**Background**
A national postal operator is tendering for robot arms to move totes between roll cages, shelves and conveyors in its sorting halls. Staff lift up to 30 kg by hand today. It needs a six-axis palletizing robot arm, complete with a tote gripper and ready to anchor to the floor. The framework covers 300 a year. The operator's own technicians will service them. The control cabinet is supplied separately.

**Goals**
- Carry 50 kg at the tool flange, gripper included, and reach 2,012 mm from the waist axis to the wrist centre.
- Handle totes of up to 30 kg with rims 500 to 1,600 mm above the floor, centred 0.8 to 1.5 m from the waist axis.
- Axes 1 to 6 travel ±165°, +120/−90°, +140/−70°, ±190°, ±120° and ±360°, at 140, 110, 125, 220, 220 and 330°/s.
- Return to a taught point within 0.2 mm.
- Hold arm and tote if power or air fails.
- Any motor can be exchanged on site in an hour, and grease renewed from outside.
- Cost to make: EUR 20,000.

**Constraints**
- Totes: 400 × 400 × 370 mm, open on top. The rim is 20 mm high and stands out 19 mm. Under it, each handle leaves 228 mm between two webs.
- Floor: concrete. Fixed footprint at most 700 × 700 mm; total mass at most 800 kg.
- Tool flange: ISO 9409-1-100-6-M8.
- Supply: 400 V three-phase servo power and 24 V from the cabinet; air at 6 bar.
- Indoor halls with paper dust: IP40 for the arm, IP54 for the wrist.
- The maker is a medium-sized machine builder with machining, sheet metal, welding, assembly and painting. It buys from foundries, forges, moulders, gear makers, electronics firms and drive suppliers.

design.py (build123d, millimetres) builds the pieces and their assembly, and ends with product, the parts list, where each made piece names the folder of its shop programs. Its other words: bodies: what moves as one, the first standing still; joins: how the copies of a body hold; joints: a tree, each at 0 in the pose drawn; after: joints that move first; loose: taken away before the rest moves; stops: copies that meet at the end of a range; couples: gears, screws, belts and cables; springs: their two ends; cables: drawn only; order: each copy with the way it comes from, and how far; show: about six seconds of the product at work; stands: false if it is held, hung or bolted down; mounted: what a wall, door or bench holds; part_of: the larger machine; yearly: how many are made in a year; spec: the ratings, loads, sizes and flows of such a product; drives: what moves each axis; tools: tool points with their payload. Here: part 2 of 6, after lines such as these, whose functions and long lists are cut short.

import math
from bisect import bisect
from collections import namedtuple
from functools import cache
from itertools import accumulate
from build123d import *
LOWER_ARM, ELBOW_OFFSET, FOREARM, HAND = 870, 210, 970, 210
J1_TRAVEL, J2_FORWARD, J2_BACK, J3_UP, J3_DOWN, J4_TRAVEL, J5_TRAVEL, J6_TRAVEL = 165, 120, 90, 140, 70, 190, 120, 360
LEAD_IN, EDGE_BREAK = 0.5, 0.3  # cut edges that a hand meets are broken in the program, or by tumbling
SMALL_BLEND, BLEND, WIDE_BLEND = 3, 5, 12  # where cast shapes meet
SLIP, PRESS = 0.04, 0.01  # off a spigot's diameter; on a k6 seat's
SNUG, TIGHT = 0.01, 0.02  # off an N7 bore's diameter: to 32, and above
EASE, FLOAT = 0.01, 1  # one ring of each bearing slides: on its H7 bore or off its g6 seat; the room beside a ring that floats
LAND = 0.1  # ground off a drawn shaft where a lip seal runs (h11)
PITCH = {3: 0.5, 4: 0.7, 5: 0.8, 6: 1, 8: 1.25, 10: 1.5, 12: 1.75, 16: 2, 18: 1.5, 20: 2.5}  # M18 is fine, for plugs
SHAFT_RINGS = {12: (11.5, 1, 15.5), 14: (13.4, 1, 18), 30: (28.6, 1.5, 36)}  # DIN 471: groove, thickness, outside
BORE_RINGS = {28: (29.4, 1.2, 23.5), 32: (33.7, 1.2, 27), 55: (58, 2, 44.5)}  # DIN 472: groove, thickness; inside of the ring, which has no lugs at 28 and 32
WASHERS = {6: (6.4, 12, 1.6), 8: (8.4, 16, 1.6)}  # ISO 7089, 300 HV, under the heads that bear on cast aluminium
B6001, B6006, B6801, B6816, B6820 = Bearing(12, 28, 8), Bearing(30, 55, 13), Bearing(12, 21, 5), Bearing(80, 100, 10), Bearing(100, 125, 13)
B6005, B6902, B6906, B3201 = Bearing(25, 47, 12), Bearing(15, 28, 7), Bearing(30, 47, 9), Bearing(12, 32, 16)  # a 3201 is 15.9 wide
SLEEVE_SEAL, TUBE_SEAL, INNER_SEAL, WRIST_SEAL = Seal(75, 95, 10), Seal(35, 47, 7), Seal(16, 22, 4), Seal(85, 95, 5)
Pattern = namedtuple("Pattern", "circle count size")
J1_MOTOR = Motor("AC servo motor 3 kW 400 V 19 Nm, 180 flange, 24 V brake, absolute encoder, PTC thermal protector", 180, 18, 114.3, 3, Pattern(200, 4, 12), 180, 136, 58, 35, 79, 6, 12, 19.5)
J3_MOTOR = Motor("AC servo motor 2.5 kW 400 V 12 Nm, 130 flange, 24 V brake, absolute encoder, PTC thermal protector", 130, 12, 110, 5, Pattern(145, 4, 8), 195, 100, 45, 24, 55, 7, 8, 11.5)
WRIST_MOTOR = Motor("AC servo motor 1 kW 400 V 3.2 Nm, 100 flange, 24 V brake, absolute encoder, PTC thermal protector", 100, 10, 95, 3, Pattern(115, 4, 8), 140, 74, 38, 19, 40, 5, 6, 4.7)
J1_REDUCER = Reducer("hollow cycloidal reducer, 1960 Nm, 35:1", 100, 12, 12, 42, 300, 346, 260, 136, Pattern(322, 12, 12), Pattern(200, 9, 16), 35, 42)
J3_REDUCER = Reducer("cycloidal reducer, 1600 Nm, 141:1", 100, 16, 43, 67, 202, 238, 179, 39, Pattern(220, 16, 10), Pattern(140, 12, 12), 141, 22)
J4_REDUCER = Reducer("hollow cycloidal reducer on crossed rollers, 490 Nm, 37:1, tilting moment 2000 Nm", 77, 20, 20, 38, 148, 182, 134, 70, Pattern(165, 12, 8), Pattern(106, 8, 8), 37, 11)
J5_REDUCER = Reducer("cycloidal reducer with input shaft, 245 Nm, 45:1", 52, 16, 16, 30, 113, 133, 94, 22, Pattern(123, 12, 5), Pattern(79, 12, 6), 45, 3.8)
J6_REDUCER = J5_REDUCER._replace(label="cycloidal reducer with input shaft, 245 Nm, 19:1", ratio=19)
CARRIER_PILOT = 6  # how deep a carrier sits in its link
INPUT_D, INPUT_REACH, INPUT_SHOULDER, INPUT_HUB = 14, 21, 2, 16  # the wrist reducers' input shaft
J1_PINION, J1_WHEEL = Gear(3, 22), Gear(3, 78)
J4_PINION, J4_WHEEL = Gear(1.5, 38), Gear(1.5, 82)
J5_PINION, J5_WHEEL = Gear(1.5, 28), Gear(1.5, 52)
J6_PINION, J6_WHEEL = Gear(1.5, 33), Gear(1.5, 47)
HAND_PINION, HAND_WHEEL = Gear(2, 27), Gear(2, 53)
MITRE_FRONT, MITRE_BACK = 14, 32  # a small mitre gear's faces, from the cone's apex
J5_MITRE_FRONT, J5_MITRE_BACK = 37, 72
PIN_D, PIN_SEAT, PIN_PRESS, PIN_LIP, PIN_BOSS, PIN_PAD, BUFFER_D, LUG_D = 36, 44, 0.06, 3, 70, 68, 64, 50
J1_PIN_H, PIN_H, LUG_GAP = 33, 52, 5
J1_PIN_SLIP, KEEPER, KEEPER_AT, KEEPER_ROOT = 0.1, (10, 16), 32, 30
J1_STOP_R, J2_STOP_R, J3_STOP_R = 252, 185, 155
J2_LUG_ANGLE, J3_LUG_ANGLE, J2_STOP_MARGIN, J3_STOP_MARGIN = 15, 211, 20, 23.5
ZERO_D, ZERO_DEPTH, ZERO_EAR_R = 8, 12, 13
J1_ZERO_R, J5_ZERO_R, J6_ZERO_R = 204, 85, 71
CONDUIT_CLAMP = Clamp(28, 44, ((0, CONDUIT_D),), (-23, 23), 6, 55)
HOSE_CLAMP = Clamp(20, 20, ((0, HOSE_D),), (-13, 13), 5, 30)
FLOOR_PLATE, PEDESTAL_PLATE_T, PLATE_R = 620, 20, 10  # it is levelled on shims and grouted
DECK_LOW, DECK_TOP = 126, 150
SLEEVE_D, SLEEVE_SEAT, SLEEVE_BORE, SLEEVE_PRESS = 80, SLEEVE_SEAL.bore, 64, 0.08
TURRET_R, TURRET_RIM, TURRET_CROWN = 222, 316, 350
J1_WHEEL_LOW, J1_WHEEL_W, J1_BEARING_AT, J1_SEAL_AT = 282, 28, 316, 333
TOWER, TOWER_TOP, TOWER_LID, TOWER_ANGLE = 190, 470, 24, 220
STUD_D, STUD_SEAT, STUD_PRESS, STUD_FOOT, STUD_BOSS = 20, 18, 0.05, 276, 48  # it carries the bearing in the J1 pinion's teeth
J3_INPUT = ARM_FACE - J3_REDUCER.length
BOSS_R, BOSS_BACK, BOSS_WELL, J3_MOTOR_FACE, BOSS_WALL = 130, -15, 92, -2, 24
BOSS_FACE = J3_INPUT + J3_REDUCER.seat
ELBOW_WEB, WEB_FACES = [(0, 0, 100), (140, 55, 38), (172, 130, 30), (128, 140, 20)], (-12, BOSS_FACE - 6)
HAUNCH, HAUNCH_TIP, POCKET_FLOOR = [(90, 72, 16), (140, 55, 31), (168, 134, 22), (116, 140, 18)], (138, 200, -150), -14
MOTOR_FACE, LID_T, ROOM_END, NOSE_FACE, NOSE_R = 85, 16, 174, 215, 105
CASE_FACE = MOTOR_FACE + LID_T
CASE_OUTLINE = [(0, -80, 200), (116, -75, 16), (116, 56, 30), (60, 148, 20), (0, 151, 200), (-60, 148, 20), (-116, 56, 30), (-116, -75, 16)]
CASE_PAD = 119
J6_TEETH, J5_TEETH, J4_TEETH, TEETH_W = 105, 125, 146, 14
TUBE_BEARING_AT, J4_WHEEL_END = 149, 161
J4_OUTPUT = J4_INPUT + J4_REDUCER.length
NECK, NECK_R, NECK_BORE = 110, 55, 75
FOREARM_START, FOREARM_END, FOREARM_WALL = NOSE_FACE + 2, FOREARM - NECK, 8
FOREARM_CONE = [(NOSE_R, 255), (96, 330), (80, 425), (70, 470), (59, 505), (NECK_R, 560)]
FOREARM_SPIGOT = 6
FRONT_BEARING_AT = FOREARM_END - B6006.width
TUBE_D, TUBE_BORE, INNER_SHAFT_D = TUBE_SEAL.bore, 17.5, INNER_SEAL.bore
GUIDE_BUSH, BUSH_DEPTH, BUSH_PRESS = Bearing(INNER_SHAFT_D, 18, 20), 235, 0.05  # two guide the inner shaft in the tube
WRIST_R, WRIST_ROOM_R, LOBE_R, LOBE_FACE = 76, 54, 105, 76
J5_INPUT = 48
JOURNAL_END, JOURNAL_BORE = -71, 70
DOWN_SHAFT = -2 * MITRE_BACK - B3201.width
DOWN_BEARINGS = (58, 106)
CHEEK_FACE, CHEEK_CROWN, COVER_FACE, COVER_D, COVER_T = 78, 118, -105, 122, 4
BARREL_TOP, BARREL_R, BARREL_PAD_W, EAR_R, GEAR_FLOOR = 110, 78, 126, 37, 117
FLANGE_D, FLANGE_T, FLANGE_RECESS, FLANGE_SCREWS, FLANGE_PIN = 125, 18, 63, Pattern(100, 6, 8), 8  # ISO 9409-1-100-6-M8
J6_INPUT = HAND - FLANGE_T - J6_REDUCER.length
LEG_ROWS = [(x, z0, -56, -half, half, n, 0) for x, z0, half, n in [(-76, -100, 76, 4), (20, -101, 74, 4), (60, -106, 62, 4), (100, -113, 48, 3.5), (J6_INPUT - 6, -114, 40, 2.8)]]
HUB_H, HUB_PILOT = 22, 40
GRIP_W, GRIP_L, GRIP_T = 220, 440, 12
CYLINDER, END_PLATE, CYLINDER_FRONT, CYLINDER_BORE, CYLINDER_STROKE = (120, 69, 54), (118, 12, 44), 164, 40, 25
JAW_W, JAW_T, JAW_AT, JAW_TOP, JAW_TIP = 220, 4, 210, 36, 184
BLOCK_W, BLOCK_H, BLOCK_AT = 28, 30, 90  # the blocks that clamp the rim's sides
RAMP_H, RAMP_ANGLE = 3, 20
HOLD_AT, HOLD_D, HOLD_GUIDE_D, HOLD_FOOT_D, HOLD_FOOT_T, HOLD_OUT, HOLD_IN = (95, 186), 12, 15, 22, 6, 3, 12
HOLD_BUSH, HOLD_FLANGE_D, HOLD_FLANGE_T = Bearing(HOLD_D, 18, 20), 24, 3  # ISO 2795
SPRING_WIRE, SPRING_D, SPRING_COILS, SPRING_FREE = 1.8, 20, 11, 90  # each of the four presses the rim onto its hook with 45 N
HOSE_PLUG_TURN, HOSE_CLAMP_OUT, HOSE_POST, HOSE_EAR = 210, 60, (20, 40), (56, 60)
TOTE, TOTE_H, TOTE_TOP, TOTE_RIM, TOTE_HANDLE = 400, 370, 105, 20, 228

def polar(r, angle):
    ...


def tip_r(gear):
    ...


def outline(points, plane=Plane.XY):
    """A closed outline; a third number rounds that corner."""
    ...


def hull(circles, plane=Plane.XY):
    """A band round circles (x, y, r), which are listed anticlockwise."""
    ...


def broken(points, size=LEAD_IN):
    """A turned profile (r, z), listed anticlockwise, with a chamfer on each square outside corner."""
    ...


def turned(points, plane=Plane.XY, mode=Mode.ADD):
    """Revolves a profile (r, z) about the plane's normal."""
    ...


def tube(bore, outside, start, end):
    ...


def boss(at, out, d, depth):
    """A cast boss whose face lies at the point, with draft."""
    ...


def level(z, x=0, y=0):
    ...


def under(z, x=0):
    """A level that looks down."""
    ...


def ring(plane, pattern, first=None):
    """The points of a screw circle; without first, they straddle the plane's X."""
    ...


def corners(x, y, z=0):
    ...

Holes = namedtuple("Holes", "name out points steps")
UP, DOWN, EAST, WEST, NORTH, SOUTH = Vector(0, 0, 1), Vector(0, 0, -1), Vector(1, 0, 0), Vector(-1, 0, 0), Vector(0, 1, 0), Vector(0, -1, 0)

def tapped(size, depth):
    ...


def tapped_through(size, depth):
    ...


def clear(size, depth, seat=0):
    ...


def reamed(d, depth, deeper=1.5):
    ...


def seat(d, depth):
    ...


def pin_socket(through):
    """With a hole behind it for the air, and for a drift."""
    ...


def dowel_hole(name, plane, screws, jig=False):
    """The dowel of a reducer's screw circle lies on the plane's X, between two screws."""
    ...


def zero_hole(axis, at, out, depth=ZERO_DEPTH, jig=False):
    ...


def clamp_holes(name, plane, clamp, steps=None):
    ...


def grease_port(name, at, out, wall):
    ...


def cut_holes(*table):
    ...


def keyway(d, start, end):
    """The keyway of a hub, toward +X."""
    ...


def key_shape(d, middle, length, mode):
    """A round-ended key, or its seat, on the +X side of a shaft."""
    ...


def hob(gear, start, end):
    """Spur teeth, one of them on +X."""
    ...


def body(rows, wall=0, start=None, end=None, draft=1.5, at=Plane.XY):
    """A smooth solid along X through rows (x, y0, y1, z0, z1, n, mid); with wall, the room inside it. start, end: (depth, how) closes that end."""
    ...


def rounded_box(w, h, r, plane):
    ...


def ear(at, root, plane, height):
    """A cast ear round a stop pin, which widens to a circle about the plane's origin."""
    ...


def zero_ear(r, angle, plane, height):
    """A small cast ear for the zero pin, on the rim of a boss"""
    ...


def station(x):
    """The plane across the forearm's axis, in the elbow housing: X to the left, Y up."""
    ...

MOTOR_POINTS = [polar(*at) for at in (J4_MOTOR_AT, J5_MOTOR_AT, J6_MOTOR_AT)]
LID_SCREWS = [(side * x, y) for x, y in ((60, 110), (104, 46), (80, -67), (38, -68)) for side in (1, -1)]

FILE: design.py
LID_DOWELS = [(82, 76), (-82, 76)]
GEAR_ROOM = [(*MOTOR_POINTS[1], 38), (*MOTOR_POINTS[0], 36), (*MOTOR_POINTS[2], 38), (0, 0, 67)]
J3_PINS = [polar(J3_STOP_R, J3_LUG_ANGLE + 90 + travel) for travel in (J3_DOWN + J3_STOP_MARGIN, -J3_UP - J3_STOP_MARGIN)]
J3_CASE_SEAT = Holes("J3 case seat", UP, [(0, 0, BOSS_FACE)], seat(J3_REDUCER.spigot, J3_REDUCER.pilot + 2))
J3_CASE_HOLES = Holes("J3 case screws", UP, ring(level(BOSS_FACE), J3_REDUCER.case_screws), tapped(10, 19))
J3_CASE_DOWEL = dowel_hole("J3 case dowel", level(BOSS_FACE), J3_REDUCER.case_screws)
J3_PIN_HOLES = [Holes("stop pin", UP, [(*p, BOSS_FACE)], pin_socket(through)) for p, through in zip(J3_PINS, (BOSS_FACE - POCKET_FLOOR, BOSS_FACE))]
J3_MOTOR_SEAT = Holes("J3 motor seat", DOWN, [(0, 0, J3_MOTOR_FACE)], seat(J3_MOTOR.spigot, BOSS_WALL + 1))
J3_MOTOR_HOLES = Holes("J3 motor screws", DOWN, ring(level(J3_MOTOR_FACE), J3_MOTOR.screws), tapped(8, 15))
J3_FILL_HOLE = grease_port("grease filler", (-BOSS_R, 0, J3_INPUT + 12), WEST, 37)
J4_CASE_SEAT = Holes("J4 case seat", EAST, [station(NOSE_FACE).origin], seat(J4_REDUCER.spigot, J4_REDUCER.pilot + 2))
J4_CASE_HOLES = Holes("J4 case screws", EAST, ring(station(NOSE_FACE), J4_REDUCER.case_screws), tapped(8, 14))
J4_CASE_DOWEL = dowel_hole("J4 case dowel", station(NOSE_FACE), J4_REDUCER.case_screws)
GEAR_CASE_PORTS = [grease_port("grease filler", station(120).from_local_coords((0, 151)), NORTH, 28), grease_port("grease outlet", station(163).from_local_coords((-116, 35)), UP, 50)]
J3_ZERO_ANGLE, J4_ZERO_AT, J4_ZERO_LOW, J4_ZERO_TOP = J3_LUG_ANGLE + 90, FOREARM_START + 10, NOSE_R + 8, NOSE_R + 30
# A rib on the gear case reaches over the forearm's skirt: stations, and heights above the forearm's axis
J4_ZERO_RIB = [(180, NOSE_R - 15), (NOSE_FACE - 4, NOSE_R - 15), (NOSE_FACE - 4, J4_ZERO_LOW, 3), (J4_ZERO_AT + ZERO_EAR_R, J4_ZERO_LOW, 3), (J4_ZERO_AT + ZERO_EAR_R, J4_ZERO_TOP, 5), (180, J4_ZERO_TOP)]
ELBOW_ZEROS = [zero_hole("J3", (*polar(J3_STOP_R, J3_ZERO_ANGLE), WEB_FACES[1]), UP, WEB_FACES[1] + 1),
               zero_hole("J4", (J4_ZERO_AT, ELBOW_OFFSET + J4_ZERO_TOP, 0), NORTH, J4_ZERO_TOP - J4_ZERO_LOW + 1, jig=True)]
CASE_LID_HOLES = Holes("motor plate screws", WEST, [station(CASE_FACE).from_local_coords(p) for p in LID_SCREWS], tapped(6, 13))
CASE_DOWEL_HOLES = Holes("motor plate dowels", WEST, [station(CASE_FACE).from_local_coords(p) for p in LID_DOWELS], reamed(6, 10))
BRACKET_HOLES = Holes("valve bracket", DOWN, [(x, y, -CASE_PAD) for x in (118, 140) for y in (182, 232)], tapped(6, 11))
ELBOW_CLAMP = Plane((136, 205, CASE_PAD), (-1, 1, 0), UP)
ELBOW_CLAMP_HOLES = clamp_holes("conduit clamp", ELBOW_CLAMP, CONDUIT_CLAMP)
ELBOW_HOSE_CLAMP = Plane((142, ELBOW_OFFSET + 149.5, 30), (-10, -1, 20), (0, 20, 1))  # on the right slope of the gear case's roof
ELBOW_HOSE_HOLES = clamp_holes("hose clamp", ELBOW_HOSE_CLAMP, HOSE_CLAMP)
ELBOW_HOLES = [J3_CASE_SEAT, J3_CASE_HOLES, J3_CASE_DOWEL, *J3_PIN_HOLES, J3_MOTOR_SEAT, J3_MOTOR_HOLES, J3_FILL_HOLE, J4_CASE_SEAT, J4_CASE_HOLES, J4_CASE_DOWEL,
               CASE_LID_HOLES, CASE_DOWEL_HOLES, *GEAR_CASE_PORTS, BRACKET_HOLES, ELBOW_CLAMP_HOLES, ELBOW_HOSE_HOLES, *ELBOW_ZEROS]
J3_FACE_R, J3_MOTOR_PAD_R = 122, 85
ELBOW_PADS = [(Plane((130, 205, -CASE_PAD), EAST, DOWN), 44, 84), (ELBOW_CLAMP, 28, 62)]


@cache
def elbow_skin():
    with BuildPart() as part:
        turned([(0, BOSS_BACK), (BOSS_R - 1, BOSS_BACK, 12), (BOSS_R, 0), (BOSS_R - 2, BOSS_FACE - 5, 3), (J3_FACE_R + 1, BOSS_FACE - 4), (J3_FACE_R, BOSS_FACE), (0, BOSS_FACE)])
        for depth in WEB_FACES:
            loft([hull(ELBOW_WEB), hull([(x, y, r - 2) for x, y, r in ELBOW_WEB], level(depth))])
        ear(J3_PINS[1], 100, Plane.XY, WEB_FACES[1])
        zero_ear(J3_STOP_R, J3_ZERO_ANGLE, Plane.XY, WEB_FACES[1])
        foot = hull(HAUNCH, level(WEB_FACES[0] + 1))
        loft([foot, scale(foot, 0.35, about=HAUNCH_TIP, mode=Mode.PRIVATE).face()])
        loft([hull([(*J3_PINS[0], r), (142, 82, r)], level(z)) for z, r in ((POCKET_FLOOR, 12), (-CASE_PAD, 21))], mode=Mode.SUBTRACT)
        for depth in (-CASE_PAD, BOSS_FACE):  # room for the motor plate
            extrude(outline([(40, 170), (40, 120), (CASE_FACE, 120, 6), (CASE_FACE, 170)]), abs(depth), dir=(0, 0, depth), taper=-1.5, mode=Mode.SUBTRACT)
        loft([outline([(x * f, y * f, r * f) for x, y, r in CASE_OUTLINE], station(at)) for at, f in ((CASE_FACE, 1), (170, 1), (186, 0.92), (204, 0.6))], ruled=True)
        turned([(0, 150), (72, 150), (NOSE_R, 192, 20), (NOSE_R, NOSE_FACE), (0, NOSE_FACE)], station(0))
        extrude(outline(J4_ZERO_RIB, level(0, 0, ELBOW_OFFSET)), ZERO_EAR_R, both=True, taper=2)
        for p in J3_PINS:
            boss((*p, BOSS_FACE), UP, PIN_PAD, 8)
        for plane, w, h in ELBOW_PADS:
            extrude(rounded_box(w, h, 8, plane), -6, taper=-3)
        turned([(0, BOSS_BACK - 1), (BOSS_WELL + 2, BOSS_BACK - 1), (BOSS_WELL, J3_MOTOR_FACE + 1, 2), (J3_MOTOR_PAD_R + 2, J3_MOTOR_FACE + 1), (J3_MOTOR_PAD_R, J3_MOTOR_FACE), (0, J3_MOTOR_FACE)], mode=Mode.SUBTRACT)
        turned([(0, J3_MOTOR_FACE + BOSS_WALL), (95, J3_MOTOR_FACE + BOSS_WALL, 3), (97, BOSS_FACE + 1), (0, BOSS_FACE + 1)], mode=Mode.SUBTRACT)
    return part.part


@cache
def elbow_room():
    with BuildPart() as part:
        extrude(hull(GEAR_ROOM, station(CASE_FACE - 1)), ROOM_END - CASE_FACE + 1)
        turned(tube(0, 132, ROOM_END - 1, NOSE_FACE + 1), station(0))
    return part.part


def make_elbow_housing():
    with BuildPart() as part:
        add(elbow_skin())
        add(elbow_room(), mode=Mode.SUBTRACT)
        cut_holes(*ELBOW_HOLES)
    return part.part


# The motor plate's motor side is z = 0
LID_MOTOR_SEATS = Holes("motor seats", DOWN, [(*p, 0) for p in MOTOR_POINTS], seat(WRIST_MOTOR.spigot, 4) + [("mill", 74, LID_T + 1)])
LID_MOTOR_HOLES = Holes("motor screws", DOWN, [q for p in MOTOR_POINTS for q in ring(level(0, *p), WRIST_MOTOR.screws)], tapped_through(8, LID_T))
LID_HOLES = Holes("plate screws", DOWN, [(*p, 0) for p in LID_SCREWS], clear(6, LID_T, 7))
LID_DOWEL_HOLES = Holes("dowels", UP, [(*p, LID_T) for p in LID_DOWELS], reamed(6, LID_T + 1))
LID_BEARING_SEAT = Holes("inner shaft bearing", UP, [(0, 0, LID_T)], seat(B6001.outside + EASE, B6001.width + FLOAT) + [("mill", 22, B6001.width + 2)])


def make_motor_plate():
    with BuildPart() as part:
        extrude(outline(CASE_OUTLINE), LID_T, dir=UP)
        cut_holes(LID_MOTOR_SEATS, LID_MOTOR_HOLES, LID_HOLES, LID_DOWEL_HOLES, LID_BEARING_SEAT)
    return part.part


# ================================================================ forearm; z is the station along it
NECK_SCREWS = [polar(47, a) for a in (55, 90, 125, 235, 270, 305)]
NECK_DOWEL = (46, 0)
FOREARM_PAD = J4_OUTPUT - 4
FOREARM_OUTSIDE = [(NOSE_R, FOREARM_START), *((r, z, 150) for r, z in FOREARM_CONE), (NECK_R, FOREARM_END)]
# The hollow is dry: a lip seal on the tube shaft closes each end.
FOREARM_NECK_R, FOREARM_WEB, TUBE_SEAT_R = 20, J4_OUTPUT + 34, (B6006.outside + EASE) / 2
TUBE_SEALS_AT = (J4_OUTPUT + 1, FRONT_BEARING_AT - 2 - TUBE_SEAL.width)
FOREARM_INSIDE = [(FOREARM_NECK_R, FRONT_BEARING_AT - 16), (NECK_R - FOREARM_WALL, FRONT_BEARING_AT - 26, 8), *((r - FOREARM_WALL, z, 100) for r, z in FOREARM_CONE[:0:-1]),
                  (NOSE_R - FOREARM_WALL - 7, FOREARM_WEB, 10), (FOREARM_NECK_R, FOREARM_WEB, 4)]
FOREARM_REAR = [(FOREARM_NECK_R, TUBE_SEALS_AT[0] + TUBE_SEAL.width), (TUBE_SEAL.outside / 2, TUBE_SEALS_AT[0] + TUBE_SEAL.width), (TUBE_SEAL.outside / 2, J4_OUTPUT),
                (J4_REDUCER.carrier / 2, J4_OUTPUT), (J4_REDUCER.carrier / 2, FOREARM_PAD), (94, FOREARM_PAD), (94, FOREARM_START)]
FOREARM_FRONT = [(NECK_BORE / 2 - SLIP / 2, FOREARM_END), (NECK_BORE / 2 - SLIP / 2, FOREARM_END + FOREARM_SPIGOT), (TUBE_SEAT_R, FOREARM_END + FOREARM_SPIGOT), (TUBE_SEAT_R, FRONT_BEARING_AT),
                 (TUBE_SEAL.outside / 2, FRONT_BEARING_AT), (TUBE_SEAL.outside / 2, TUBE_SEALS_AT[1]), (FOREARM_NECK_R, TUBE_SEALS_AT[1])]
FRONT_RING_GROOVE = tube(0, BORE_RINGS[55][0], FRONT_BEARING_AT + B6006.width, FRONT_BEARING_AT + B6006.width + BORE_RINGS[55][1] + 0.15)  # DIN 472
J4_CARRIER_DOWEL = dowel_hole("J4 carrier dowel", under(J4_OUTPUT), J4_REDUCER.out_screws, jig=True)
ZERO_SLOT_END = J4_ZERO_AT + 2  # the middle of its round end
FOREARM_CARRIER_HOLES = Holes("J4 carrier screws", DOWN, ring(level(J4_OUTPUT), J4_REDUCER.out_screws), tapped(8, 25))
FOREARM_NECK_HOLES = Holes("wrist screws", UP, [(*p, FOREARM_END) for p in NECK_SCREWS], tapped(8, 27))
FOREARM_DOWEL_HOLE = Holes("wrist dowel", UP, [(*NECK_DOWEL, FOREARM_END)], reamed(6, 10, 0))


def make_forearm():
    with BuildPart() as part:
        turned(broken(FOREARM_OUTSIDE + FOREARM_FRONT + FOREARM_INSIDE + FOREARM_REAR))
        turned(FRONT_RING_GROOVE, mode=Mode.SUBTRACT)
        with BuildSketch(Plane((0, NOSE_R, FOREARM_START), UP, NORTH)):
            SlotCenterToCenter(2 * (ZERO_SLOT_END - FOREARM_START), ZERO_D)
        extrude(amount=-ZERO_DEPTH, mode=Mode.SUBTRACT)
        cut_holes(FOREARM_CARRIER_HOLES, J4_CARRIER_DOWEL, FOREARM_NECK_HOLES, FOREARM_DOWEL_HOLE)
    return part.part


# ================================================================ wrist body
def across(x):
    """The plane across the wrist's X: X to the left, Y up."""
    return Plane((x, 0, 0), DOWN, EAST)


J5_FACE = J5_INPUT + J5_REDUCER.seat
JOURNAL_SHOULDER, JOURNAL_ROOT, CROSS_SEAT = JOURNAL_END + B6816.width + FLOAT / 2, -53, -MITRE_BACK - B3201.width - 4
NECK_DEPTH, JOURNAL_D, JOURNAL_COLLAR = 86, B6816.bore - EASE, WRIST_SEAL.bore
NECK_SEAT, WRIST_PLUG = -46, (18, 8)  # where the washers of the neck screws lie; the plugs of the holes through which they go in
J5_WELL = Holes("reducer well", UP, [(0, 0, LOBE_FACE)], [("mill", 140, LOBE_FACE - J5_FACE)])
J5_CASE_SEAT = Holes("J5 case seat", UP, [(0, 0, J5_FACE)], seat(J5_REDUCER.spigot, J5_REDUCER.pilot + 2))
J5_CASE_HOLES = Holes("J5 case screws", UP, ring(level(J5_FACE), J5_REDUCER.case_screws), tapped(5, 13))
J5_CASE_DOWEL = dowel_hole("J5 case dowel", level(J5_FACE), J5_REDUCER.case_screws)
WRIST_ZERO = zero_hole("J5", (0, J5_ZERO_R, LOBE_FACE), UP)
JOURNAL_POCKET = Holes("mitre gear pocket", DOWN, [(0, 0, JOURNAL_END)], [("mill", JOURNAL_BORE, CROSS_SEAT - JOURNAL_END)])
CROSS_BEARING_SEAT = Holes("cross shaft bearing", DOWN, [(0, 0, CROSS_SEAT)], seat(B3201.outside - SNUG, B3201.width + 4) + [("mill", 27, B3201.width + 9)])
NECK_SEAT_BORE = Holes("forearm spigot", WEST, [(-NECK, 0, 0)], seat(NECK_BORE, FOREARM_SPIGOT + 2))
NECK_HOLES = Holes("neck screws", WEST, [across(-NECK).from_local_coords(p) for p in NECK_SCREWS], clear(8, NECK + NECK_SEAT))
NECK_DOWEL_HOLE = Holes("neck dowel", WEST, [across(-NECK).from_local_coords(NECK_DOWEL)], reamed(6, 11))
ACCESS_HOLES = [Holes("driver holes", EAST, [across(WRIST_R).from_local_coords(p) for p in NECK_SCREWS if (abs(p[0]) < 1) == middle],
                      [("mill", 20, sunk), ("tap", WRIST_PLUG[0], sunk + 14), ("spot", WRIST_PLUG[0] - PITCH[WRIST_PLUG[0]], WRIST_R - NECK_SEAT)]) for middle, sunk in ((True, 27), (False, 19))]
WRIST_PORTS = [grease_port(name, (0, out.Y * WRIST_R, 0), out, WRIST_R - WRIST_ROOM_R + 2) for name, out in (("grease filler", NORTH), ("grease outlet", SOUTH))]
CROSS_RING_AT = -MITRE_BACK - B3201.width


@cache
def wrist_skin():
    with BuildPart() as part:
        turned([(0, JOURNAL_END), (JOURNAL_D / 2 - LEAD_IN, JOURNAL_END), (JOURNAL_D / 2, JOURNAL_END + LEAD_IN), (JOURNAL_D / 2, JOURNAL_SHOULDER),
                (JOURNAL_COLLAR / 2 - LEAD_IN, JOURNAL_SHOULDER), (JOURNAL_COLLAR / 2, JOURNAL_SHOULDER + LEAD_IN), (JOURNAL_COLLAR / 2, JOURNAL_ROOT),
                (46, JOURNAL_ROOT), (48, JOURNAL_ROOT + 1), (WRIST_R, JOURNAL_ROOT + 4, 18), (WRIST_R, 32, 16), (LOBE_R, 56, 16), (LOBE_R, LOBE_FACE), (0, LOBE_FACE)])
        sections = []
        for x, wide, high in ((-NECK, NECK_R, NECK_R), (-90, NECK_R - 0.5, NECK_R + 1), (-60, 52, 62), (-20, 44, 70)):
            with BuildSketch(across(x)) as sketch:
                Ellipse(wide, high + 0.01)
            sections.append(sketch.sketch)
        loft(sections)
        fillet(part.edges(Select.NEW), WIDE_BLEND)
    return part.part


@cache
def wrist_room():
    with BuildPart() as part:
        turned([(0, -29), (20, -29), (23, -39), (WRIST_ROOM_R, -38, 6), (WRIST_ROOM_R, LOBE_FACE + 1), (0, LOBE_FACE + 1)])
        turned([(0, -NECK - 1), (NECK_BORE / 2 - 3, -NECK - 1), (NECK_BORE / 2 - 3, -32), (0, -32)], across(0))
    return part.part


def make_wrist_body():
    with BuildPart() as part:
        add(wrist_skin())
        add(wrist_room(), mode=Mode.SUBTRACT)
        turned(tube(0, NECK_BORE - 0.4, -NECK + 1, NECK_DEPTH - NECK), across(0), Mode.SUBTRACT)
        cut_holes(J5_WELL, J5_CASE_SEAT, J5_CASE_HOLES, J5_CASE_DOWEL, WRIST_ZERO, JOURNAL_POCKET, CROSS_BEARING_SEAT, NECK_SEAT_BORE, NECK_HOLES, NECK_DOWEL_HOLE, *ACCESS_HOLES, *WRIST_PORTS)
        turned(tube(0, BORE_RINGS[32][0], CROSS_RING_AT - 1.3, CROSS_RING_AT), mode=Mode.SUBTRACT)  # DIN 472 groove
    return part.part


# ================================================================ tilt housing, cheek and hand plate
BARREL = [(-DOWN_SHAFT, 0, EAR_R), (0, 0, BARREL_R), (14 - CHEEK_FACE, BARREL_PAD_W / 2 - 14, 14), (14 - CHEEK_FACE, 14 - BARREL_PAD_W / 2, 14), (0, 0, BARREL_R)]
HAND_DOWELS = [polar(70, 105), polar(70, -75)]
HAND_SCREWS = [polar(69, a) for a in (30, 60, 120, 180, 240, 300, 330)]
PAD_X = (BARREL_TOP + J6_INPUT) / 2 + 1
PAD_SCREWS, PAD_DOWELS = (-29, -10, 10, 29), (-43, 43)
SUPPORT_SHOULDER, SEAL_BOSS_R = JOURNAL_END + B6816.width, 54
COVER_SCREWS = Pattern(112, 6, 4)
SUPPORT_SEAT = Holes("support bearing", DOWN, [(0, 0, COVER_FACE)], seat(B6816.outside - TIGHT, SUPPORT_SHOULDER - COVER_FACE))
WRIST_SEAL_SEAT = Holes("J5 seal", DOWN, [(0, 0, SUPPORT_SHOULDER)], seat(WRIST_SEAL.outside, JOURNAL_ROOT - SUPPORT_SHOULDER))
COVER_HOLES = Holes("cover screws", DOWN, ring(level(COVER_FACE), COVER_SCREWS), tapped(4, 10))
WHEEL_ROOM = Holes("wheel room", EAST, [(J6_INPUT, 0, 0)], [("mill", 114, J6_INPUT - GEAR_FLOOR)])
PINION_ROOM = Holes("pinion room", EAST, [(J6_INPUT, 0, DOWN_SHAFT)], [("mill", 62, J6_INPUT - GEAR_FLOOR)])
DOWN_SEAT = Holes("down shaft bearings", EAST, [(GEAR_FLOOR, 0, DOWN_SHAFT)], seat(B6902.outside + EASE, GEAR_FLOOR - DOWN_BEARINGS[0]) + [("drill", 23, GEAR_FLOOR - 44)])
TILT_HAND_HOLES = Holes("hand plate screws", EAST, [across(J6_INPUT).from_local_coords(p) for p in HAND_SCREWS], tapped(6, 13))
TILT_DOWEL_HOLES = Holes("hand plate dowels", EAST, [across(J6_INPUT).from_local_coords(p) for p in HAND_DOWELS], reamed(6, 10))
TILT_PAD_HOLES = Holes("cheek screws", UP, [(PAD_X, y, CHEEK_FACE) for y in PAD_SCREWS], tapped(8, 15))

TILT_PAD_DOWELS = Holes("cheek dowels", UP, [(PAD_X, y, CHEEK_FACE) for y in PAD_DOWELS], reamed(8, 12))
HAND_PORTS = [grease_port(name, ((GEAR_FLOOR + J6_INPUT) / 2, out.Y * BARREL_R, 0), out, 24) for name, out in (("grease filler", NORTH), ("grease outlet", SOUTH))]
DOWN_RING_AT = DOWN_BEARINGS[1] + B6902.width


@cache
def tilt_skin():
    with BuildPart() as part:
        loft([hull([(x - less * (x < 0), y, r - less) for x, y, r in BARREL], across(at)) for at, less in ((BARREL_TOP - 2, 6), (BARREL_TOP + 6, 0), (J6_INPUT, 0))], ruled=True)
        top = [(100, -80), (BARREL_TOP + 2, -80), (BARREL_TOP - 1, 0), (BARREL_TOP + 2, 80), (100, 80)]  # the barrel's top falls away from the parting
        extrude(outline(top), 130, both=True, mode=Mode.SUBTRACT)
        add(body(LEG_ROWS, start=(LEG_ROWS[0][4], "y"), at=Plane((0, 0, 0), EAST, SOUTH)))
        fillet(part.edges(Select.NEW), SMALL_BLEND)
        roof = [(SUPPORT_SHOULDER - 2, -SEAL_BOSS_R - 1), (JOURNAL_ROOT - 2.5, -SEAL_BOSS_R - 1), (JOURNAL_ROOT - 1, 0), (JOURNAL_ROOT - 2.5, SEAL_BOSS_R + 1), (SUPPORT_SHOULDER - 2, SEAL_BOSS_R + 1)]
        add(extrude(outline(roof, Plane((0, 0, 0), UP, WEST)), LOBE_R, both=True, mode=Mode.PRIVATE) & Solid.make_cylinder(SEAL_BOSS_R, -JOURNAL_END, level(JOURNAL_END)))  # the seal's boss, with draft
        turned([(0, COVER_FACE), (COVER_D / 2 + 1, COVER_FACE), (COVER_D / 2 + 5, COVER_FACE + 16), (0, COVER_FACE + 16)])
        turned(tube(0, COVER_D + 4, COVER_FACE - 10, COVER_FACE), mode=Mode.SUBTRACT)
    return part.part


def make_tilt_housing():
    with BuildPart() as part:
        add(tilt_skin())
        cut_holes(SUPPORT_SEAT, WRIST_SEAL_SEAT, COVER_HOLES, WHEEL_ROOM, PINION_ROOM, DOWN_SEAT, TILT_HAND_HOLES, TILT_DOWEL_HOLES, TILT_PAD_HOLES, TILT_PAD_DOWELS, *HAND_PORTS)
        turned(tube(0, BORE_RINGS[28][0], DOWN_RING_AT, DOWN_RING_AT + 1.3), Plane((0, 0, DOWN_SHAFT), z_dir=EAST), Mode.SUBTRACT)  # DIN 472 groove
    return part.part


J5_OUTPUT = J5_INPUT + J5_REDUCER.length
CHEEK_TAB_T = 17
CHEEK_WELL = Holes("reducer well", DOWN, [(0, 0, CHEEK_FACE)], [("mill", 138, J5_OUTPUT - CARRIER_PILOT - CHEEK_FACE)])
CHEEK_SEAT = Holes("J5 carrier seat", DOWN, [(0, 0, J5_OUTPUT - CARRIER_PILOT)], seat(J5_REDUCER.carrier, CARRIER_PILOT))
CHEEK_HOLES = Holes("J5 carrier screws", UP, ring(level(CHEEK_CROWN), J5_REDUCER.out_screws), [("spot", WASHERS[6][1] + 1, 8), *clear(6, CHEEK_CROWN - J5_OUTPUT)])
CHEEK_TAB_HOLES = Holes("tab screws", UP, [(PAD_X, y, CHEEK_FACE + CHEEK_TAB_T + 1) for y in PAD_SCREWS], [("spot", WASHERS[8][1] + 1, 3), *clear(8, CHEEK_TAB_T + 1)])
CHEEK_TAB_DOWELS = Holes("tab dowels", DOWN, [(PAD_X, y, CHEEK_FACE) for y in PAD_DOWELS], reamed(8, CHEEK_TAB_T + 1))
J5_CARRIER_DOWEL = dowel_hole("J5 carrier dowel", under(J5_OUTPUT), J5_REDUCER.out_screws)
CHEEK_ZERO = zero_hole("J5", (0, J5_ZERO_R, CHEEK_FACE), DOWN, CHEEK_CROWN - CHEEK_FACE - 6)
CHEEK_TAB = [(0, 0, LOBE_R - 14), (J6_INPUT - 14, 14 - BARREL_PAD_W / 2, 14), (J6_INPUT - 14, BARREL_PAD_W / 2 - 14, 14)]


@cache
def cheek_skin():
    with BuildPart() as part:
        turned([(0, CHEEK_FACE), (LOBE_R - 1, CHEEK_FACE), (LOBE_R - 3, CHEEK_FACE + 22, 16), (54, CHEEK_CROWN, 40), (0, CHEEK_CROWN)])
        loft([hull(CHEEK_TAB, level(CHEEK_FACE)), hull([(x, y, r - 1) for x, y, r in CHEEK_TAB], level(CHEEK_FACE + CHEEK_TAB_T))])
    return part.part


def make_cheek():
    with BuildPart() as part:
        add(cheek_skin())
        cut_holes(CHEEK_WELL, CHEEK_SEAT, CHEEK_HOLES, J5_CARRIER_DOWEL, CHEEK_TAB_HOLES, CHEEK_TAB_DOWELS, CHEEK_ZERO)
    return part.part


# The hand plate's gear side is z = 0
HAND_PLATE_T = J6_REDUCER.seat
J6_CASE_SEAT = Holes("J6 case seat", UP, [(0, 0, HAND_PLATE_T)], seat(J6_REDUCER.spigot, HAND_PLATE_T + 1))
J6_CASE_HOLES = Holes("J6 case screws", UP, ring(level(HAND_PLATE_T), J6_REDUCER.case_screws), tapped_through(5, HAND_PLATE_T))
HAND_PLATE_HOLES = Holes("plate screws", UP, [(*p, HAND_PLATE_T) for p in HAND_SCREWS], clear(6, HAND_PLATE_T, 7))
HAND_DOWEL_HOLES = Holes("dowels", UP, [(*p, HAND_PLATE_T) for p in HAND_DOWELS], reamed(6, HAND_PLATE_T + 1))
J6_CASE_DOWEL = dowel_hole("J6 case dowel", level(HAND_PLATE_T), J6_REDUCER.case_screws)
HAND_PLATE_ZERO = zero_hole("J6", (0, J6_ZERO_R, HAND_PLATE_T), UP)


def make_hand_plate():
    with BuildPart() as part:
        extrude(hull(BARREL), HAND_PLATE_T, dir=UP)
        cut_holes(J6_CASE_SEAT, J6_CASE_HOLES, J6_CASE_DOWEL, HAND_PLATE_HOLES, HAND_DOWEL_HOLES, HAND_PLATE_ZERO)
    return part.part


# ================================================================ gears and shafts
# A spur gear's blank: its teeth, where they lie, its profile, and the bore and length of its keyway.
Blank = namedtuple("Blank", "gear start end profile bore keyed")


def seat_length(motor):
    return motor.reach - motor.shoulder + 1


def motor_pinion(gear, motor, start, end, hub, well, bearing=None):
    """It stands on the motor shaft's shoulder; the washer of its end screw lies in the well, and a bearing may sit in the well's mouth."""
    r, bore, grip = tip_r(gear), motor.shaft / 2, seat_length(motor)
    mouth = [((bearing.outside - TIGHT) / 2, end), ((bearing.outside - TIGHT) / 2, end - bearing.width), (well / 2, end - bearing.width)] if bearing else [(well / 2, end)]
    beyond = [*mouth, (well / 2, grip)] if end > grip else [(hub / 2, end), (hub / 2, grip)]
    return Blank(gear, start, end, [(bore, 0), (hub / 2, 0), (hub / 2, start), (r, start), (r, end), *beyond, (bore, grip)], motor.shaft, grip)


def wrist_pinion(gear, teeth_at):
    start = teeth_at - 1 - PINION_AT
    return motor_pinion(gear, WRIST_MOTOR, start, start + TEETH_W + 2, 34, 26)


def keyed_wheel(gear, bore, hub, before, after):
    """Teeth with a hub before or after them."""
    r, end = tip_r(gear), before + TEETH_W
    rear = [(hub / 2, 0), (hub / 2, before)] * bool(before)
    front = [(hub / 2, end), (hub / 2, end + after)] * bool(after)
    return Blank(gear, before, end, [(bore / 2, 0), *rear, (r, before), (r, end), *front, (bore / 2, end + after)], bore, end + after)


PINION_AT, J1_PINION_AT = MOTOR_FACE + WRIST_MOTOR.shoulder, TOWER_TOP - J1_MOTOR.shoulder
HAND_TEETH = J6_INPUT - INPUT_SHOULDER - INPUT_HUB
WHEEL_PILOT, J1_WHEEL_BORE, J4_POCKET = 3, SLEEVE_D + 4, TUBE_BEARING_AT + B6906.width + FLOAT - J4_TEETH
J1_HUB, J4_WEB = J1_BEARING_AT - J1_WHEEL_LOW, J4_WHEEL_END - J4_TEETH
J1_PINION_BLANK = motor_pinion(J1_PINION, J1_MOTOR, J1_PINION_AT - J1_WHEEL_LOW - J1_WHEEL_W - 1, J1_PINION_AT - J1_WHEEL_LOW + 1, 56, 43, B6005)
PINION_BEARING_AT = J1_PINION_AT - J1_PINION_BLANK.end
J4_PINION_BLANK, J5_PINION_BLANK, J6_PINION_BLANK = wrist_pinion(J4_PINION, J4_TEETH), wrist_pinion(J5_PINION, J5_TEETH), wrist_pinion(J6_PINION, J6_TEETH)
J5_WHEEL_BLANK = keyed_wheel(J5_WHEEL, 30, 41, 0, TUBE_BEARING_AT - J5_TEETH - TEETH_W)
J6_WHEEL_BLANK = keyed_wheel(J6_WHEEL, 12, 20, J6_TEETH - CASE_FACE, 0)
HAND_PINION_BLANK = keyed_wheel(HAND_PINION, 12, 20, HAND_TEETH - DOWN_RING_AT, 0)
HAND_WHEEL_BLANK = keyed_wheel(HAND_WHEEL, INPUT_D, 26, 0, INPUT_HUB - TEETH_W)
J1_WHEEL_BLANK = Blank(J1_WHEEL, 0, J1_WHEEL_W, [
    (J1_WHEEL_BORE / 2, WHEEL_PILOT), (J1_REDUCER.bore / 2, WHEEL_PILOT), (J1_REDUCER.bore / 2, 0), (tip_r(J1_WHEEL), 0), (tip_r(J1_WHEEL), J1_WHEEL_W), (53, J1_WHEEL_W), (53, J1_HUB),
    ((B6820.bore + PRESS) / 2, J1_HUB), ((B6820.bore + PRESS) / 2, J1_HUB + B6820.width), (J1_WHEEL_BORE / 2, J1_HUB + B6820.width)], 0, 0)
J4_WHEEL_BLANK = Blank(J4_WHEEL, 0, TEETH_W, [
    ((B6906.outside + EASE) / 2, 0), (tip_r(J4_WHEEL), 0), (tip_r(J4_WHEEL), TEETH_W), (40, TEETH_W), (40, J4_WEB + WHEEL_PILOT), (J4_REDUCER.bore / 2, J4_WEB + WHEEL_PILOT), (J4_REDUCER.bore / 2, J4_WEB),
    (21, J4_WEB), (21, J4_POCKET), ((B6906.outside + EASE) / 2, J4_POCKET)], 0, 0)
J1_WHEEL_SCREWS, J4_WHEEL_SCREWS = Pattern(120, 6, 6), Pattern(60, 6, 4)
J1_WHEEL_HOLES = Holes("wheel screws", UP, ring(level(J1_WHEEL_W), J1_WHEEL_SCREWS), clear(6, J1_WHEEL_W - WHEEL_PILOT, 7))
J4_WHEEL_HOLES = Holes("wheel screws", DOWN, ring(level(0), J4_WHEEL_SCREWS), clear(4, J4_WEB, 5))


def spur_gear(blank, *holes):
    with BuildPart() as part:
        turned(broken(blank.profile))
        cut_holes(*holes)
        if blank.keyed:
            keyway(blank.bore, 0, blank.keyed)
        hob(blank.gear, blank.start, blank.end)
    return part.part


def make_j1_pinion():
    return spur_gear(J1_PINION_BLANK)


def make_j1_wheel():
    return spur_gear(J1_WHEEL_BLANK, J1_WHEEL_HOLES)


def make_j4_pinion():
    return spur_gear(J4_PINION_BLANK)


def make_j4_wheel():
    return spur_gear(J4_WHEEL_BLANK, J4_WHEEL_HOLES)


def make_j5_pinion():
    return spur_gear(J5_PINION_BLANK)


def make_j5_wheel():
    return spur_gear(J5_WHEEL_BLANK)


def make_j6_pinion():
    return spur_gear(J6_PINION_BLANK)


def make_j6_wheel():
    return spur_gear(J6_WHEEL_BLANK)


def make_hand_pinion():
    return spur_gear(HAND_PINION_BLANK)


def make_hand_wheel():
    return spur_gear(HAND_WHEEL_BLANK)


# A shaft: its steps (diameter, from, to), circlip grooves (diameter, from), keys (diameter, middle, length), and the inside of its profile.
# The tube shaft is located by its front bearing, and the inner shaft by the bearing in the tube's nose; both float at the rear.
# The tube is reamed from both ends, and a guide bush is pressed in up to each step. In them the inner shaft runs at 2050 rpm at most, and whirls only above 14000.
# A shim behind one mitre gear of each pair is chosen, in steps of 0.1, from the depths measured before the wrist is closed.
Shaft = namedtuple("Shaft", "steps grooves keys inside", defaults=[None])
Groove = namedtuple("Groove", "name d start end root")
RING_PLAY, SHIM_T = 0.1, 1
TUBE_END = FOREARM - MITRE_BACK - SHIM_T
NOSE_BEARING_AT, TUBE_SHOULDER, SHAFT_NOSE = TUBE_END - B6801.width, TUBE_BEARING_AT + B6906.width, MITRE_FRONT - 3
MITRE_MIDDLE, HAND_PINION_END = (MITRE_FRONT + MITRE_BACK) / 2, HAND_TEETH + TEETH_W
TUBE_START = J5_TEETH - 4
BUSH_STEPS = (TUBE_START + BUSH_DEPTH, TUBE_END - BUSH_DEPTH)
TUBE_SHAFT = Shaft([(30 + PRESS, TUBE_START, TUBE_SHOULDER), (TUBE_D - LAND, TUBE_SHOULDER, FRONT_BEARING_AT), (30 + PRESS, FRONT_BEARING_AT, TUBE_END)],
                   [(30, J5_TEETH - 1.5 - RING_PLAY), (30, FOREARM - J5_MITRE_FRONT)], [(30, J5_TEETH + 12, 18), (30, FOREARM - 56, 25)],
                   [((B6801.outside - SNUG) / 2, TUBE_END), ((B6801.outside - SNUG) / 2, NOSE_BEARING_AT), (GUIDE_BUSH.outside / 2, NOSE_BEARING_AT),
                    (GUIDE_BUSH.outside / 2, BUSH_STEPS[1]), (TUBE_BORE / 2, BUSH_STEPS[1]), (TUBE_BORE / 2, BUSH_STEPS[0]), (GUIDE_BUSH.outside / 2, BUSH_STEPS[0]),
                    (GUIDE_BUSH.outside / 2, TUBE_START + INNER_SEAL.width), (INNER_SEAL.outside / 2, TUBE_START + INNER_SEAL.width), (INNER_SEAL.outside / 2, TUBE_START)])
INNER_SHAFT = Shaft([(12 + PRESS, CASE_FACE - B6001.width, J6_TEETH + TEETH_W), (INNER_SHAFT_D - LAND, J6_TEETH + TEETH_W, NOSE_BEARING_AT), (12 - EASE, NOSE_BEARING_AT, FOREARM - SHAFT_NOSE)],
                    [(12, FOREARM - MITRE_FRONT)], [(12, CASE_FACE + 9, 14), (12, FOREARM - MITRE_MIDDLE, 14)])
CROSS_SHAFT = Shaft([(12 - EASE, DOWN_SHAFT + SHAFT_NOSE, -SHAFT_NOSE)], [(12, DOWN_SHAFT + MITRE_FRONT - 1 - RING_PLAY), (12, -MITRE_FRONT)], [(12, DOWN_SHAFT + MITRE_MIDDLE, 14), (12, -MITRE_MIDDLE, 14)])
HAND_SHAFT = Shaft([(12 + PRESS, SHAFT_NOSE, MITRE_BACK + SHIM_T), (15 + PRESS, MITRE_BACK + SHIM_T, DOWN_BEARINGS[0] + B6902.width), (18, DOWN_BEARINGS[0] + B6902.width, DOWN_BEARINGS[1]),
                    (15 + PRESS, DOWN_BEARINGS[1], DOWN_RING_AT - 0.5), (12 + PRESS, DOWN_RING_AT - 0.5, HAND_PINION_END + 3)],
                   [(12, MITRE_FRONT - 1 - RING_PLAY), (12, HAND_PINION_END)], [(12, MITRE_MIDDLE, 14), (12, HAND_TEETH + 3, 14)])
STUD = Shaft([(STUD_D + STUD_PRESS, STUD_FOOT - STUD_SEAT, STUD_FOOT + 2), (30, STUD_FOOT + 2, PINION_BEARING_AT - FLOAT), (B6005.bore - EASE, PINION_BEARING_AT - FLOAT, PINION_BEARING_AT + B6005.width + 2)], [], [])
SLEEVE = Shaft([(SLEEVE_SEAT + SLEEVE_PRESS, DECK_LOW + 2, DECK_TOP), (SLEEVE_D, DECK_TOP, J1_SEAL_AT - 8), (SLEEVE_SEAT, J1_SEAL_AT - 8, TURRET_CROWN)], [], [], [(SLEEVE_BORE / 2, TURRET_CROWN), (SLEEVE_BORE / 2, DECK_LOW + 2)])


def shaft_profile(shaft):
    outside = [(d / 2, z) for d, *ends in shaft.steps for z in ends]
    return broken(outside + (shaft.inside or [(0, outside[-1][1]), (0, outside[0][1])]))


def circlip_grooves(shaft):
    return [Groove("circlip", d, at, at + SHAFT_RINGS[d][1] + RING_PLAY, SHAFT_RINGS[d][0]) for d, at in shaft.grooves]


def cut_grooves(*grooves):
    for groove in grooves:
        turned(tube(groove.root, groove.d + 1, groove.start, groove.end), mode=Mode.SUBTRACT)


def turned_shaft(shaft):
    with BuildPart() as part:
        turned(shaft_profile(shaft))
        cut_grooves(*circlip_grooves(shaft))
        for key in shaft.keys:
            key_shape(*key, Mode.SUBTRACT)
    return part.part


def make_tube_shaft():
    return turned_shaft(TUBE_SHAFT)


def make_inner_shaft():
    return turned_shaft(INNER_SHAFT)


def make_cross_shaft():
    return turned_shaft(CROSS_SHAFT)


def make_hand_shaft():
    return turned_shaft(HAND_SHAFT)


def make_pinion_stud():
    return turned_shaft(STUD)


def make_cable_sleeve():
    return turned_shaft(SLEEVE)


SPACER_AT = FRONT_BEARING_AT + B6006.width
SPACER_PROFILE = broken(tube(30.1, 38, 0, FOREARM - J5_MITRE_BACK - SHIM_T - SPACER_AT))


def make_mitre_spacer():
    with BuildPart() as part:
        turned(SPACER_PROFILE)
    return part.part


# ================================================================ stop pins, wrist cover, tool flange and gripper
def pin_profile(d, height):
    """It stands on its socket's floor; z = 0 is the socket's mouth. The lip keeps the sleeve on."""
    return broken([(0, -PIN_SEAT), (d / 2, -PIN_SEAT), (d / 2, height - PIN_LIP), (PIN_D / 2 + PIN_LIP, height - PIN_LIP), (PIN_D / 2 + PIN_LIP, height), (0, height)], 2 * LEAD_IN)


J1_PIN_PROFILE, PIN_PROFILE = pin_profile(PIN_D - J1_PIN_SLIP, J1_PIN_H), pin_profile(PIN_D + PIN_PRESS, PIN_H)
KEEPER_GROOVE = Groove("set screw", PIN_D, -KEEPER_AT - KEEPER[0] / 2 - 0.5, KEEPER[0] / 2 + 0.5 - KEEPER_AT, KEEPER_ROOT)


def make_j1_stop_post():
    with BuildPart() as part:
        turned(J1_PIN_PROFILE)
        cut_grooves(KEEPER_GROOVE)
    return part.part


def make_stop_post():
    with BuildPart() as part:
        turned(PIN_PROFILE)
    return part.part


# The cover's sleeve keeps the support bearing's outer ring against its shoulder; the hand shaft passes through a slot in it.
COVER_SPIGOT, COVER_LIP, COVER_RING, COVER_BORE = B6816.outside - 0.1, 8, (96, 2), 94
COVER_END, COVER_SLOT, COVER_SLOT_LOW = COVER_T + JOURNAL_END - COVER_FACE - RING_PLAY, 20, COVER_T + DOWN_SHAFT - COVER_FACE - 10
COVER_GROOVE = Groove("O-ring", COVER_SPIGOT, COVER_T + 3, COVER_T + 5.7, 96.7)
COVER_PROFILE = broken([(0, 0), (COVER_D / 2, 0), (COVER_D / 2, COVER_T), (COVER_SPIGOT / 2, COVER_T), (COVER_SPIGOT / 2, COVER_END), (COVER_BORE / 2, COVER_END),
                        (COVER_BORE / 2, COVER_T + COVER_LIP), (44, COVER_T + COVER_LIP), (44, COVER_T), (0, COVER_T)])
COVER_SCREW_HOLES = Holes("cover screws", DOWN, ring(level(0), COVER_SCREWS), clear(4, COVER_T))
FLANGE_LIP, FLANGE_DEPTH = 3, 6
COLLAR_END = 9  # a collar as wide as the hand plate holds the zero pin's hole
FLANGE_PROFILE = broken([(0, 0), (J6_REDUCER.carrier / 2, 0), (J6_REDUCER.carrier / 2, -FLANGE_LIP), (BARREL_R, -FLANGE_LIP), (BARREL_R, COLLAR_END), (FLANGE_D / 2, COLLAR_END), (FLANGE_D / 2, FLANGE_T),
                         (FLANGE_RECESS / 2, FLANGE_T), (FLANGE_RECESS / 2, FLANGE_T - FLANGE_DEPTH), (0, FLANGE_T - FLANGE_DEPTH)])
PIN_AT = polar(FLANGE_SCREWS.circle / 2, 30)
FLANGE_CARRIER_HOLES = Holes("J6 carrier screws", UP, ring(level(FLANGE_T), J6_REDUCER.out_screws), clear(6, FLANGE_T, 8))
FLANGE_TOOL_HOLES = Holes("tool screws", UP, ring(level(FLANGE_T), FLANGE_SCREWS, 0), tapped(8, 14))
FLANGE_PIN_HOLE = Holes("tool pin", UP, [(*PIN_AT, FLANGE_T)], reamed(FLANGE_PIN, 10))
J6_CARRIER_DOWEL = dowel_hole("J6 carrier dowel", under(0), J6_REDUCER.out_screws, jig=True)
FLANGE_ZERO = zero_hole("J6", (0, J6_ZERO_R, COLLAR_END), UP, COLLAR_END + FLANGE_LIP + 1, jig=True)  # the pin comes through a window of the gripper plate
HUB_PROFILE = broken([(14, -5), ((FLANGE_RECESS - SLIP) / 2, -5), ((FLANGE_RECESS - SLIP) / 2, 0), (FLANGE_D / 2, 0), (FLANGE_D / 2, HUB_H), (HUB_PILOT / 2 - 0.15, HUB_H), (HUB_PILOT / 2 - 0.15, HUB_H + 6), (14, HUB_H + 6)])
HUB_HOLES = Holes("tool screws", DOWN, ring(level(0), FLANGE_SCREWS, 0), clear(8, HUB_H))
HUB_PIN_HOLE = Holes("tool pin", DOWN, [(*PIN_AT, 0)], reamed(FLANGE_PIN, 11, 0))


def make_wrist_cover():
    with BuildPart() as part:
        turned(COVER_PROFILE)
        cut_grooves(COVER_GROOVE)
        with Locations((0, 0, COVER_SLOT_LOW)):
            Box(COVER_D, COVER_SLOT, COVER_END, align=(Align.MIN, Align.CENTER, Align.MIN), mode=Mode.SUBTRACT)
        cut_holes(COVER_SCREW_HOLES)
    return part.part


def make_tool_flange():
    with BuildPart() as part:
        turned(FLANGE_PROFILE)
        cut_holes(FLANGE_CARRIER_HOLES, J6_CARRIER_DOWEL, FLANGE_TOOL_HOLES, FLANGE_PIN_HOLE, FLANGE_ZERO)
    return part.part


def make_gripper_hub():
    with BuildPart() as part:
        turned(HUB_PROFILE)
        cut_holes(HUB_HOLES, HUB_PIN_HOLE)
    return part.part


CYLINDER_SCREWS, CYLINDER_PORTS = [(x, CYLINDER_FRONT - y) for x in (-25, 25) for y in (22, 46)], [CYLINDER_FRONT - y for y in (14, 56)]
SENSOR_AT, MANIFOLD_AT, SENSOR_BOX_AT, SENSOR_SCREWS, BLOCK_SCREWS = (72, 190), (-62, -90), (62, -90), 12, 18
# Two windows save weight; through the other two, tubes and switch leads reach the cylinders.
GRIP_WINDOWS = [(0, side * y, w, h) for y, w, h in ((76, 60, 26), (sum(CYLINDER_PORTS) / 2, 22, 64)) for side in (1, -1)]
GRIP_CUT_HOLES = [Holes("hub screws", UP, ring(level(GRIP_T), FLANGE_SCREWS, 0), [("cut", 9, GRIP_T)]), Holes("pilot", UP, [(0, 0, GRIP_T)], [("cut", HUB_PILOT, GRIP_T)]),
                  Holes("sensor's view", UP, [(*SENSOR_AT, GRIP_T)], [("cut", 12, GRIP_T)])]
GRIP_CYLINDER_HOLES = Holes("cylinder screws", DOWN, [(x, side * y, 0) for side in (1, -1) for x, y in CYLINDER_SCREWS], clear(8, GRIP_T))
GRIP_SENSOR_HOLES = Holes("sensor screws", DOWN, [(SENSOR_AT[0], SENSOR_AT[1] + y, 0) for y in (-SENSOR_SCREWS, SENSOR_SCREWS)], tapped_through(4, GRIP_T))
GRIP_BLOCK_HOLES = Holes("manifold and sensor box screws", DOWN, [(x + dx, y, 0) for x, y in (MANIFOLD_AT, SENSOR_BOX_AT) for dx in (-BLOCK_SCREWS, BLOCK_SCREWS)], tapped_through(4, GRIP_T))
GRIP_BUSH_HOLES = Holes("hold-down bushes", UP, corners(*HOLD_AT, GRIP_T), reamed(HOLD_BUSH.outside, GRIP_T + 1))
# The hose is clamped on a post in line with its plug, on an ear of the plate
HOSE_POST_FOOT, HOSE_POST_H = Plane(Vector(MANIFOLD_AT) + polar(HOSE_CLAMP_OUT, -HOSE_PLUG_TURN), polar(1, -HOSE_PLUG_TURN), DOWN), 48
GRIP_POST_HOLES = clamp_holes("hose post", HOSE_POST_FOOT, HOSE_CLAMP, tapped_through(HOSE_CLAMP.size, GRIP_T))
HOSE_POST_HOLES = clamp_holes("clamp screws", level(HOSE_POST_H), HOSE_CLAMP, clear(HOSE_CLAMP.size, HOSE_POST_H))


def gripper_outline():
    with BuildSketch() as sketch:
        Rectangle(GRIP_W, GRIP_L)
        with Locations((-GRIP_W / 2, HOSE_POST_FOOT.origin.Y)):
            Rectangle(*HOSE_EAR)
        fillet(sketch.vertices(), PLATE_R)
        for x, y, w, h in GRIP_WINDOWS:
            with Locations((x, y)):
                RectangleRounded(w, h, PLATE_R, mode=Mode.SUBTRACT)
    return sketch.sketch


def make_gripper_plate():
    with BuildPart() as part:
        extrude(gripper_outline(), GRIP_T)
        cut_holes(*GRIP_CUT_HOLES, GRIP_CYLINDER_HOLES, GRIP_SENSOR_HOLES, GRIP_BLOCK_HOLES, GRIP_BUSH_HOLES, GRIP_POST_HOLES)
    return part.part


def make_hose_post():
    with BuildPart() as part:
        with BuildSketch():
            Rectangle(*HOSE_POST)
        extrude(amount=HOSE_POST_H)
        cut_holes(HOSE_POST_HOLES)
    return part.part


# A hold-down pin stands on the tote's rim at z = 0. Its circlip stops it on the way out, and the shoulder of the spring's guide on the way in.
HOLD_BUSH_AT = TOTE_TOP - HUB_H - GRIP_T - HOLD_FLANGE_T
SPRING_L, HOLD_RING_AT = HOLD_BUSH_AT - HOLD_FOOT_T, HOLD_BUSH_AT + HOLD_BUSH.width + HOLD_OUT
HOLD_PIN = Shaft([(HOLD_FOOT_D, 0, HOLD_FOOT_T), (HOLD_GUIDE_D, HOLD_FOOT_T, HOLD_BUSH_AT - HOLD_IN), (HOLD_D - SLIP, HOLD_BUSH_AT - HOLD_IN, HOLD_RING_AT + 4)], [(HOLD_D, HOLD_RING_AT - RING_PLAY / 2)], [])


def make_hold_down_pin():
    return turned_shaft(HOLD_PIN)


def make_hold_down_spring():
    with BuildPart() as part:
        turned(tube(SPRING_D - 2 * SPRING_WIRE, SPRING_D, 0, SPRING_L))
    return part.part


def angle_sheet(width, long, short, t):
    """A sheet on z = 0, X from 0 to width and Y from 0 to long, bent up at its far edge with an inside radius of one thickness."""
    side = [(0, 0), (long, 0, 2 * t), (long, short), (long - t, short), (long - t, t, t), (0, t)]
    extrude(outline(side, Plane.YZ), width, dir=EAST)


# The jaw's outer face is z = 0; Y runs down to its hook.
JAW_LONG, JAW_SHORT = TOTE_TOP + TOTE_RIM + JAW_T - JAW_TOP, JAW_AT + JAW_T - JAW_TIP
CYLINDER_AXIS = HUB_H + GRIP_T + CYLINDER[2] / 2
JAW_SCREWS = [(x, z) for x in (-52, 52) for z in (-15, 15)]
JAW_HOLES = Holes("jaw screws", DOWN, [(JAW_W / 2 + x, CYLINDER_AXIS - JAW_TOP + z, 0) for x, z in JAW_SCREWS], [("cut", 9, JAW_T)])

JAW_NOTCH, JAW_NOTCH_AT = (20, 14), JAW_W / 2 + SENSOR_AT[0]  # the tote sensor looks past the hook
RAMP_L = RAMP_H / math.tan(math.radians(RAMP_ANGLE))
RAMP = [(JAW_LONG - JAW_T, JAW_SHORT - RAMP_L), (JAW_LONG - JAW_T + RAMP_H, JAW_SHORT), (JAW_LONG - JAW_T, JAW_SHORT)]
# A rim block lies on the jaw at z = 0, and Y runs down from its top.
BLOCK_T = JAW_AT - TOTE / 2
BLOCK_PLACES = [Vector(x, BLOCK_AT - JAW_TOP, JAW_T) for x in (0, JAW_W - BLOCK_W)]
BLOCK_HOLES = Holes("block screws", DOWN, [(BLOCK_W / 2 + x, BLOCK_H / 2, 0) for x in (-7, 7)], tapped_through(5, BLOCK_T))
